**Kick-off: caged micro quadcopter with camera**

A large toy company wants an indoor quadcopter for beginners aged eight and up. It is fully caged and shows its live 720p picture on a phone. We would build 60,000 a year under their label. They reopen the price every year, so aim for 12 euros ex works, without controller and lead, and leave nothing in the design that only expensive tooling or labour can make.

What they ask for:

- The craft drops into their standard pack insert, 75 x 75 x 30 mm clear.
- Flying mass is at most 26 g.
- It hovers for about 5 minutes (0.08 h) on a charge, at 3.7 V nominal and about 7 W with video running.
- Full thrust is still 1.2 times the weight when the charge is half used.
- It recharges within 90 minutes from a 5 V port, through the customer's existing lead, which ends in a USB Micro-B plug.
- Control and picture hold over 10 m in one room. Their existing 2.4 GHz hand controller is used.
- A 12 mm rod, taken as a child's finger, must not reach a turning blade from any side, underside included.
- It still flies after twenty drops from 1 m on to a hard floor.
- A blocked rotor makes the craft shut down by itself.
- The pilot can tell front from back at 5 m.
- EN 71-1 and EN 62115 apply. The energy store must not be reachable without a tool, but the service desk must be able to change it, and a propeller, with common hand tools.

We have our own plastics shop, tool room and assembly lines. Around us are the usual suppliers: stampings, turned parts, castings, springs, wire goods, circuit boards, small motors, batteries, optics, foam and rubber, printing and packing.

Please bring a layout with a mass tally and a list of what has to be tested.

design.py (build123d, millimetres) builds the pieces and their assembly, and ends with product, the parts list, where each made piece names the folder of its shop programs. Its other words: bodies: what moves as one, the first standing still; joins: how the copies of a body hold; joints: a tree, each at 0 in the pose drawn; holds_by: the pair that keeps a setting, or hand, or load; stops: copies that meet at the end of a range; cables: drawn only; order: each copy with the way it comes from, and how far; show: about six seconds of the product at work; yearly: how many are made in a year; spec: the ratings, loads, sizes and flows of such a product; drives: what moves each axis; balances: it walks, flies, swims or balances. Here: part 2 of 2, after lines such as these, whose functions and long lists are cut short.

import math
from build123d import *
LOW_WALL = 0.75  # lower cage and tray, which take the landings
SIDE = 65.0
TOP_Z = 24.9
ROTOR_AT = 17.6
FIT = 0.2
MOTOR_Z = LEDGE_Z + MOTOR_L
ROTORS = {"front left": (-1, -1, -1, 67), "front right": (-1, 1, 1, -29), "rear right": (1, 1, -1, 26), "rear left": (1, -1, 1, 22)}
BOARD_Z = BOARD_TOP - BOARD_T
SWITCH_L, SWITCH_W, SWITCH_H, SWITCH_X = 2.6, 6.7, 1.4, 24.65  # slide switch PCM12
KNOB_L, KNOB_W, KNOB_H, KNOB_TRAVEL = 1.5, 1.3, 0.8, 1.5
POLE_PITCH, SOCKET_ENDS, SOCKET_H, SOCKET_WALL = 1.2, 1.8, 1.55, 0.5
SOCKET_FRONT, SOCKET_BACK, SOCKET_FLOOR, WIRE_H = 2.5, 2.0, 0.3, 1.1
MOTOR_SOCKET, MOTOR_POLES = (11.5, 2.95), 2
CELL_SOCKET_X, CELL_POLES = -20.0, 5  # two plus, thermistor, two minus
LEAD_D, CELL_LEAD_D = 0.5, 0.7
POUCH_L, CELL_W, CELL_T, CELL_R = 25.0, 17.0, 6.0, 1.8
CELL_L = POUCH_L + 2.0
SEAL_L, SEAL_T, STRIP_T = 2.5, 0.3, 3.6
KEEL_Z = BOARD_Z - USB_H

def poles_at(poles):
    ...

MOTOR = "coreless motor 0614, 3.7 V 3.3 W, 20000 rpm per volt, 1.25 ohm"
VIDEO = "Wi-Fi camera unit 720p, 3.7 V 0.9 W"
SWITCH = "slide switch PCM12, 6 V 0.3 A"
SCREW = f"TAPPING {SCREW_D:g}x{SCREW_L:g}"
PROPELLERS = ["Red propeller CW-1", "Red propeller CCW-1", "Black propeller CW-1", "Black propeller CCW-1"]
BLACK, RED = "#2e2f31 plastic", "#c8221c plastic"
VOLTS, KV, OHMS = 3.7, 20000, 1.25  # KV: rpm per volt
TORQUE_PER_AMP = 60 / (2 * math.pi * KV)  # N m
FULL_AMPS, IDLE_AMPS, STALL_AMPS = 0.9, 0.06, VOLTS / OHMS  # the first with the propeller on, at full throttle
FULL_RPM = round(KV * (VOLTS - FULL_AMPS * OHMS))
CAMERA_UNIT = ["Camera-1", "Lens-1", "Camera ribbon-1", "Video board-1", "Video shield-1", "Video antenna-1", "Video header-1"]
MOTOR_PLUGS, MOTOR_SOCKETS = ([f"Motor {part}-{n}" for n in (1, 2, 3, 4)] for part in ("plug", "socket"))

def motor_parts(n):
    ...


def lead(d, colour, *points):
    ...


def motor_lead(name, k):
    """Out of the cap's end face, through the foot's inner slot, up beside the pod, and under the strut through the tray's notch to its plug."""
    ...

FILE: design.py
def cell_lead(k):
    """From the protection strip round the pouch's corner, along the front keel below the motor plugs, and up to its plug."""
    bend, pole = 3.2 * CELL_LEAD_D, poles_at(CELL_POLES)[-1 - k]
    x, y, z = -(CELL_W + CELL_LEAD_D + FIT) / 2, POUCH_L - SEAL_L - CELL_L / 2, KEEL_Z + LOW_WALL + (k + 1) * CELL_LEAD_D
    low = KEEL_Z + LOW_WALL + (1.6 + 0.4 * k) * CELL_LEAD_D
    return lead(CELL_LEAD_D, ("red", "red", "white", "black", "black")[k], ((x + bend, y + bend, z), (-1, 0, 0)), ((x, y, z), (0, -1, 0)), ((x, pole + bend, low), (0, -1, 0)),
                ((x - bend, pole, low), (-1, 0, 0)), ((CELL_SOCKET_X + SOCKET_FRONT - SOCKET_WALL, pole, BOARD_Z - WIRE_H), (-1, 0, 0)))


product = {
    "name": "Caged camera quadcopter",
    "yearly": 60000,
    "pieces": {
        "Lower cage": {"folder": "lower_cage", "material": "PP", "finish": BLACK},
        "Upper cage": {"folder": "upper_cage", "material": "PP", "finish": BLACK},
        "Belly tray": {"folder": "belly_tray", "material": "PP", "finish": BLACK},
        "Lens panel": {"folder": "lens_panel", "material": "PP", "finish": BLACK},
        "Red propeller CW": {"folder": "propeller_cw", "material": "PP", "finish": RED},
        "Red propeller CCW": {"folder": "propeller_ccw", "material": "PP", "finish": RED},
        "Black propeller CW": {"folder": "propeller_cw", "material": "PP", "finish": "black plastic"},
        "Black propeller CCW": {"folder": "propeller_ccw", "material": "PP", "finish": "black plastic"},
        "Flight board": {"folder": "flight_board", "material": "FR4", "finish": "green plastic"},
        "Cell pad": {"folder": "cell_pad", "material": "foam", "finish": "black foam"},
        "Video pad": {"folder": "video_pad", "material": "foam", "finish": "black foam"},
        "Motor can": {"bought": MOTOR, "material": "steel", "finish": "nickel", "grams": 0.6},
        "Motor magnet": {"bought": MOTOR, "material": "NdFeB magnet", "finish": "nickel", "grams": 0.55},
        "Motor bush": {"bought": MOTOR, "material": "sintered bronze", "finish": "brass", "grams": 0.01},
        "Motor cap": {"bought": MOTOR, "material": "PA6", "finish": "black plastic", "grams": 0.05},
        "Motor shaft": {"bought": MOTOR, "material": "stainless steel 420", "finish": "steel", "grams": 0.07},
        "Motor winding": {"bought": MOTOR, "material": "copper", "finish": "copper", "grams": 0.2},
        "Camera": {"bought": VIDEO, "material": "PC", "finish": "black plastic", "grams": 0.2},
        "Lens": {"bought": VIDEO, "material": "glass", "finish": "#8fa6c4 plastic", "grams": 0.01},
        "Camera ribbon": {"bought": VIDEO, "material": "polyimide", "finish": "black plastic", "grams": 0.03},
        "Video board": {"bought": VIDEO, "material": "FR4", "finish": "#14301e plastic", "grams": 0.7},
        "Video shield": {"bought": VIDEO, "material": "nickel silver", "finish": "nickel", "grams": 0.35},
        "Video antenna": {"bought": VIDEO, "material": "copper", "finish": "grey plastic", "grams": 0.02},
        "Video header": {"bought": VIDEO, "material": "brass", "finish": "black plastic", "grams": 0.03},
        "Power switch": {"bought": SWITCH, "material": "steel", "finish": "nickel", "grams": 0.06},
        "Switch knob": {"bought": SWITCH, "material": "PA6", "finish": "black plastic", "grams": 0.01},
        "Charge socket": {"bought": "socket USB Micro-B, upright, Molex 105133-0001, 5 V 1.8 A, 10000 matings", "material": "stainless steel 304", "finish": "nickel", "grams": 0.25},
        "Video socket": {"bought": "socket strip 2 x 2 poles, pitch 1.27, 1 A a pole", "material": "PA6", "finish": "black plastic", "grams": 0.03},
        "Motor socket": {"bought": "socket Molex Pico-EZmate 78171-0002, 2 poles 3 A", "material": "PA6", "finish": "black plastic", "grams": 0.025},
        "Motor plug": {"bought": "plug Molex Pico-EZmate 78172-0002, 2 poles 3 A, crimped to the leads", "material": "PA6", "finish": "black plastic", "grams": 0.02},
        "Cell socket": {"bought": "socket Molex Pico-EZmate 78171-0005, 5 poles of 2 A, two in parallel each way", "material": "PA6", "finish": "black plastic", "grams": 0.05},
        "Cell plug": {"bought": "plug Molex Pico-EZmate 78172-0005, 5 poles of 2 A, two in parallel each way, crimped to the leads", "material": "PA6", "finish": "black plastic", "grams": 0.04},
        "Cell": {"bought": "lithium polymer cell 601725, 3.7 V 180 mAh 25C, 50C in bursts, with 9 A protection circuit and 10k thermistor", "material": "aluminium laminate", "finish": "aluminium", "grams": 4.5},
        "Cage screw": {"bought": SCREW},
        "Tray screw": {"bought": SCREW},
        "Board screw": {"bought": SCREW},
    },
    "bodies": {"frame": ["Lower cage-1"],
               **{name + " rotor": [propeller, f"Motor shaft-{n}", f"Motor winding-{n}"] for n, (name, propeller) in enumerate(zip(ROTORS, PROPELLERS), 1)},
               "switch knob": ["Switch knob-1"]},
    "joins": [*[[f"Motor can-{n}", "Lower cage-1", "press"] for n in (1, 2, 3, 4)],
              *[[f"Motor shaft-{n}", propeller, "press"] for n, propeller in enumerate(PROPELLERS, 1)],
              ["Camera-1", "Lens panel-1", "press"],
              *[[part, "Flight board-1", "solder"] for part in ("Power switch-1", "Charge socket-1", "Video socket-1", "Cell socket-1", *MOTOR_SOCKETS)],
              *[[plug, socket, "press"] for plug, socket in zip(MOTOR_PLUGS, MOTOR_SOCKETS)], ["Cell plug-1", "Cell socket-1", "press"],
              # The pads are self-adhesive; the cell's upper one on both faces
              ["Cell pad-1", "Cell-1", "glue"], ["Cell pad-1", "Flight board-1", "glue"], ["Cell pad-2", "Cell-1", "glue"], ["Video pad-1", "Video shield-1", "glue"]],
    "joints": [*[{"name": name, "type": "hinge", "on": "frame", "moves": name + " rotor", "at": [sx * ROTOR_AT, sy * ROTOR_AT, MOTOR_Z], "axis": [0, 0, hand]}
                 for name, (sx, sy, hand, _) in ROTORS.items()],
               {"name": "power", "type": "slide", "on": "frame", "moves": "switch knob", "at": [SWITCH_X, -KNOB_TRAVEL / 2, BOARD_Z - SWITCH_H / 2], "axis": [0, 1, 0],
                "range": [0, KNOB_TRAVEL], "holds_by": ["Switch knob-1", "Power switch-1"]}],
    "stops": [{"joint": "power", "at": at, "between": ["Switch knob-1", "Power switch-1"]} for at in (0, KNOB_TRAVEL)],
    # Each rotor lifts about 6 g at 38000 rpm in hover and 10 g at full throttle on a charged cell.
    "drives": [{"joint": name, "by": [f"Motor can-{n}", f"Motor winding-{n}"], "rated": round(TORQUE_PER_AMP * (FULL_AMPS - IDLE_AMPS), 5),
                "peak": round(TORQUE_PER_AMP * (STALL_AMPS - IDLE_AMPS), 5), "speed": 6 * FULL_RPM} for n, name in enumerate(ROTORS, 1)],
    "balances": True,
    # Cell rail, 3.7 V: 1.9 A in hover and 3.9 A at full throttle, from the cell (4.5 A, 9 A in bursts) by its five leads and plug to J1.
    # With 0.19 ohm in cell, protection, plug and board, four stalled motors draw 7.5 A in all, and 8.5 A from a full cell.
    # Switched rail, 3.7 V: slide switch SW1 turns on the high-side transistor Q5 (15 A, 10 milliohm, source on the cell); off, it cuts motors, video and logic.
    # Motors M1 to M4, 0.9 A each and 3 A stalled: low-side transistors Q1 to Q4, 5 A, with flywheel diodes; one pair of leads and one plug each.
    # The controller reads each pair's current on the shunts R12 and R13, ramps the throttle to keep the sum under 4 A, and stops all four within 0.1 s of a jam.
    # Video unit, 3.7 V 0.25 A: supply pair and serial pair through its header in J3; the camera is fed through its ribbon.
    # Logic rail, 2.8 V 40 mA, from regulator U4: controller U1, radio U2 with its chip antenna, six-axis sensor U3.
    # Charging rail, 5 V 0.2 A, from the USB socket J2: charger U5 gives 0.18 A while the cell's thermistor reads 0 to 45 C.
    # Lamp D5, 4 mA from the cell: the controller shows link and low cell on it, and the charger lights it until the cell is full, also with the switch off.
    "cables": [*[motor_lead(name, k) for name in ROTORS for k in range(MOTOR_POLES)], *[cell_lead(k) for k in range(CELL_POLES)]],
    "order": [
        {"put": ["Lower cage-1"]},
        # Each motor's plug and leads go down the pod ahead of it
        *[{"put": motor_parts(n), "from": [0, 0, 1], "travel": 20} for n in (1, 2, 3, 4)],
        # Turned over: board, plugs, cell and tray
        {"group": "board", "steps": [{"put": ["Flight board-1"]}, {"put": ["Video socket-1"], "from": [0, 0, 1], "travel": 5},
                                     {"put": ["Power switch-1", "Switch knob-1"], "from": [0, 0, -1], "travel": 5},
                                     {"put": ["Charge socket-1", "Cell socket-1", *MOTOR_SOCKETS], "from": [0, 0, -1], "travel": 5}]},
        {"put": ["@board"], "from": [0, 0, -1], "travel": 15},
        {"put": ["Board screw-1", "Board screw-2"], "from": [0, 0, -1], "travel": 18},
        {"put": MOTOR_PLUGS, "from": [0, 0, -1], "travel": 10},
        {"group": "cell", "steps": [{"put": ["Cell-1"]}, {"put": ["Cell pad-1"], "from": [0, 0, 1], "travel": 8}, {"put": ["Cell pad-2"], "from": [0, 0, -1], "travel": 8}]},
        {"put": ["@cell"], "from": [0, 0, -1], "travel": 15},
        {"put": ["Cell plug-1"], "from": [0, 0, -1], "travel": 10},
        {"put": ["Belly tray-1"], "from": [0, 0, -1], "travel": 15},
        {"put": ["Tray screw-1", "Tray screw-2"], "from": [0, 0, -1], "travel": 18},
        # On its feet again: camera, propellers and upper cage
        {"group": "camera", "steps": [{"put": CAMERA_UNIT}, {"put": ["Lens panel-1"], "from": [-1, 0, 0], "travel": 8}, {"put": ["Video pad-1"], "from": [0, 0, 1], "travel": 5}]},
        {"put": ["@camera"], "from": [0, 0, 1], "travel": 15},
        {"put": PROPELLERS, "from": [0, 0, 1], "travel": 8},
        {"put": ["Upper cage-1"], "from": [0, 0, 1], "travel": 12},
        {"put": [f"Cage screw-{n}" for n in range(1, 9)], "from": [0, 0, -1], "travel": 24},
    ],
    "show": [{"move": {"power": KNOB_TRAVEL}, "seconds": 0.5},
             {"move": dict.fromkeys(ROTORS, 360), "seconds": 1},
             {"move": dict.fromkeys(ROTORS, 1800), "seconds": 1.5, "steady": True},
             {"move": dict(zip(ROTORS, (2880, 2880, 3600, 3600))), "seconds": 1.5, "steady": True},
             {"move": dict(zip(ROTORS, (4680, 3960, 5400, 4680))), "seconds": 1.5, "steady": True}],
    "spec": {"size": [SIDE, SIDE, TOP_Z], "grams": 20, "volts": VOLTS, "watts": 7, "run_hours": 0.08},
}
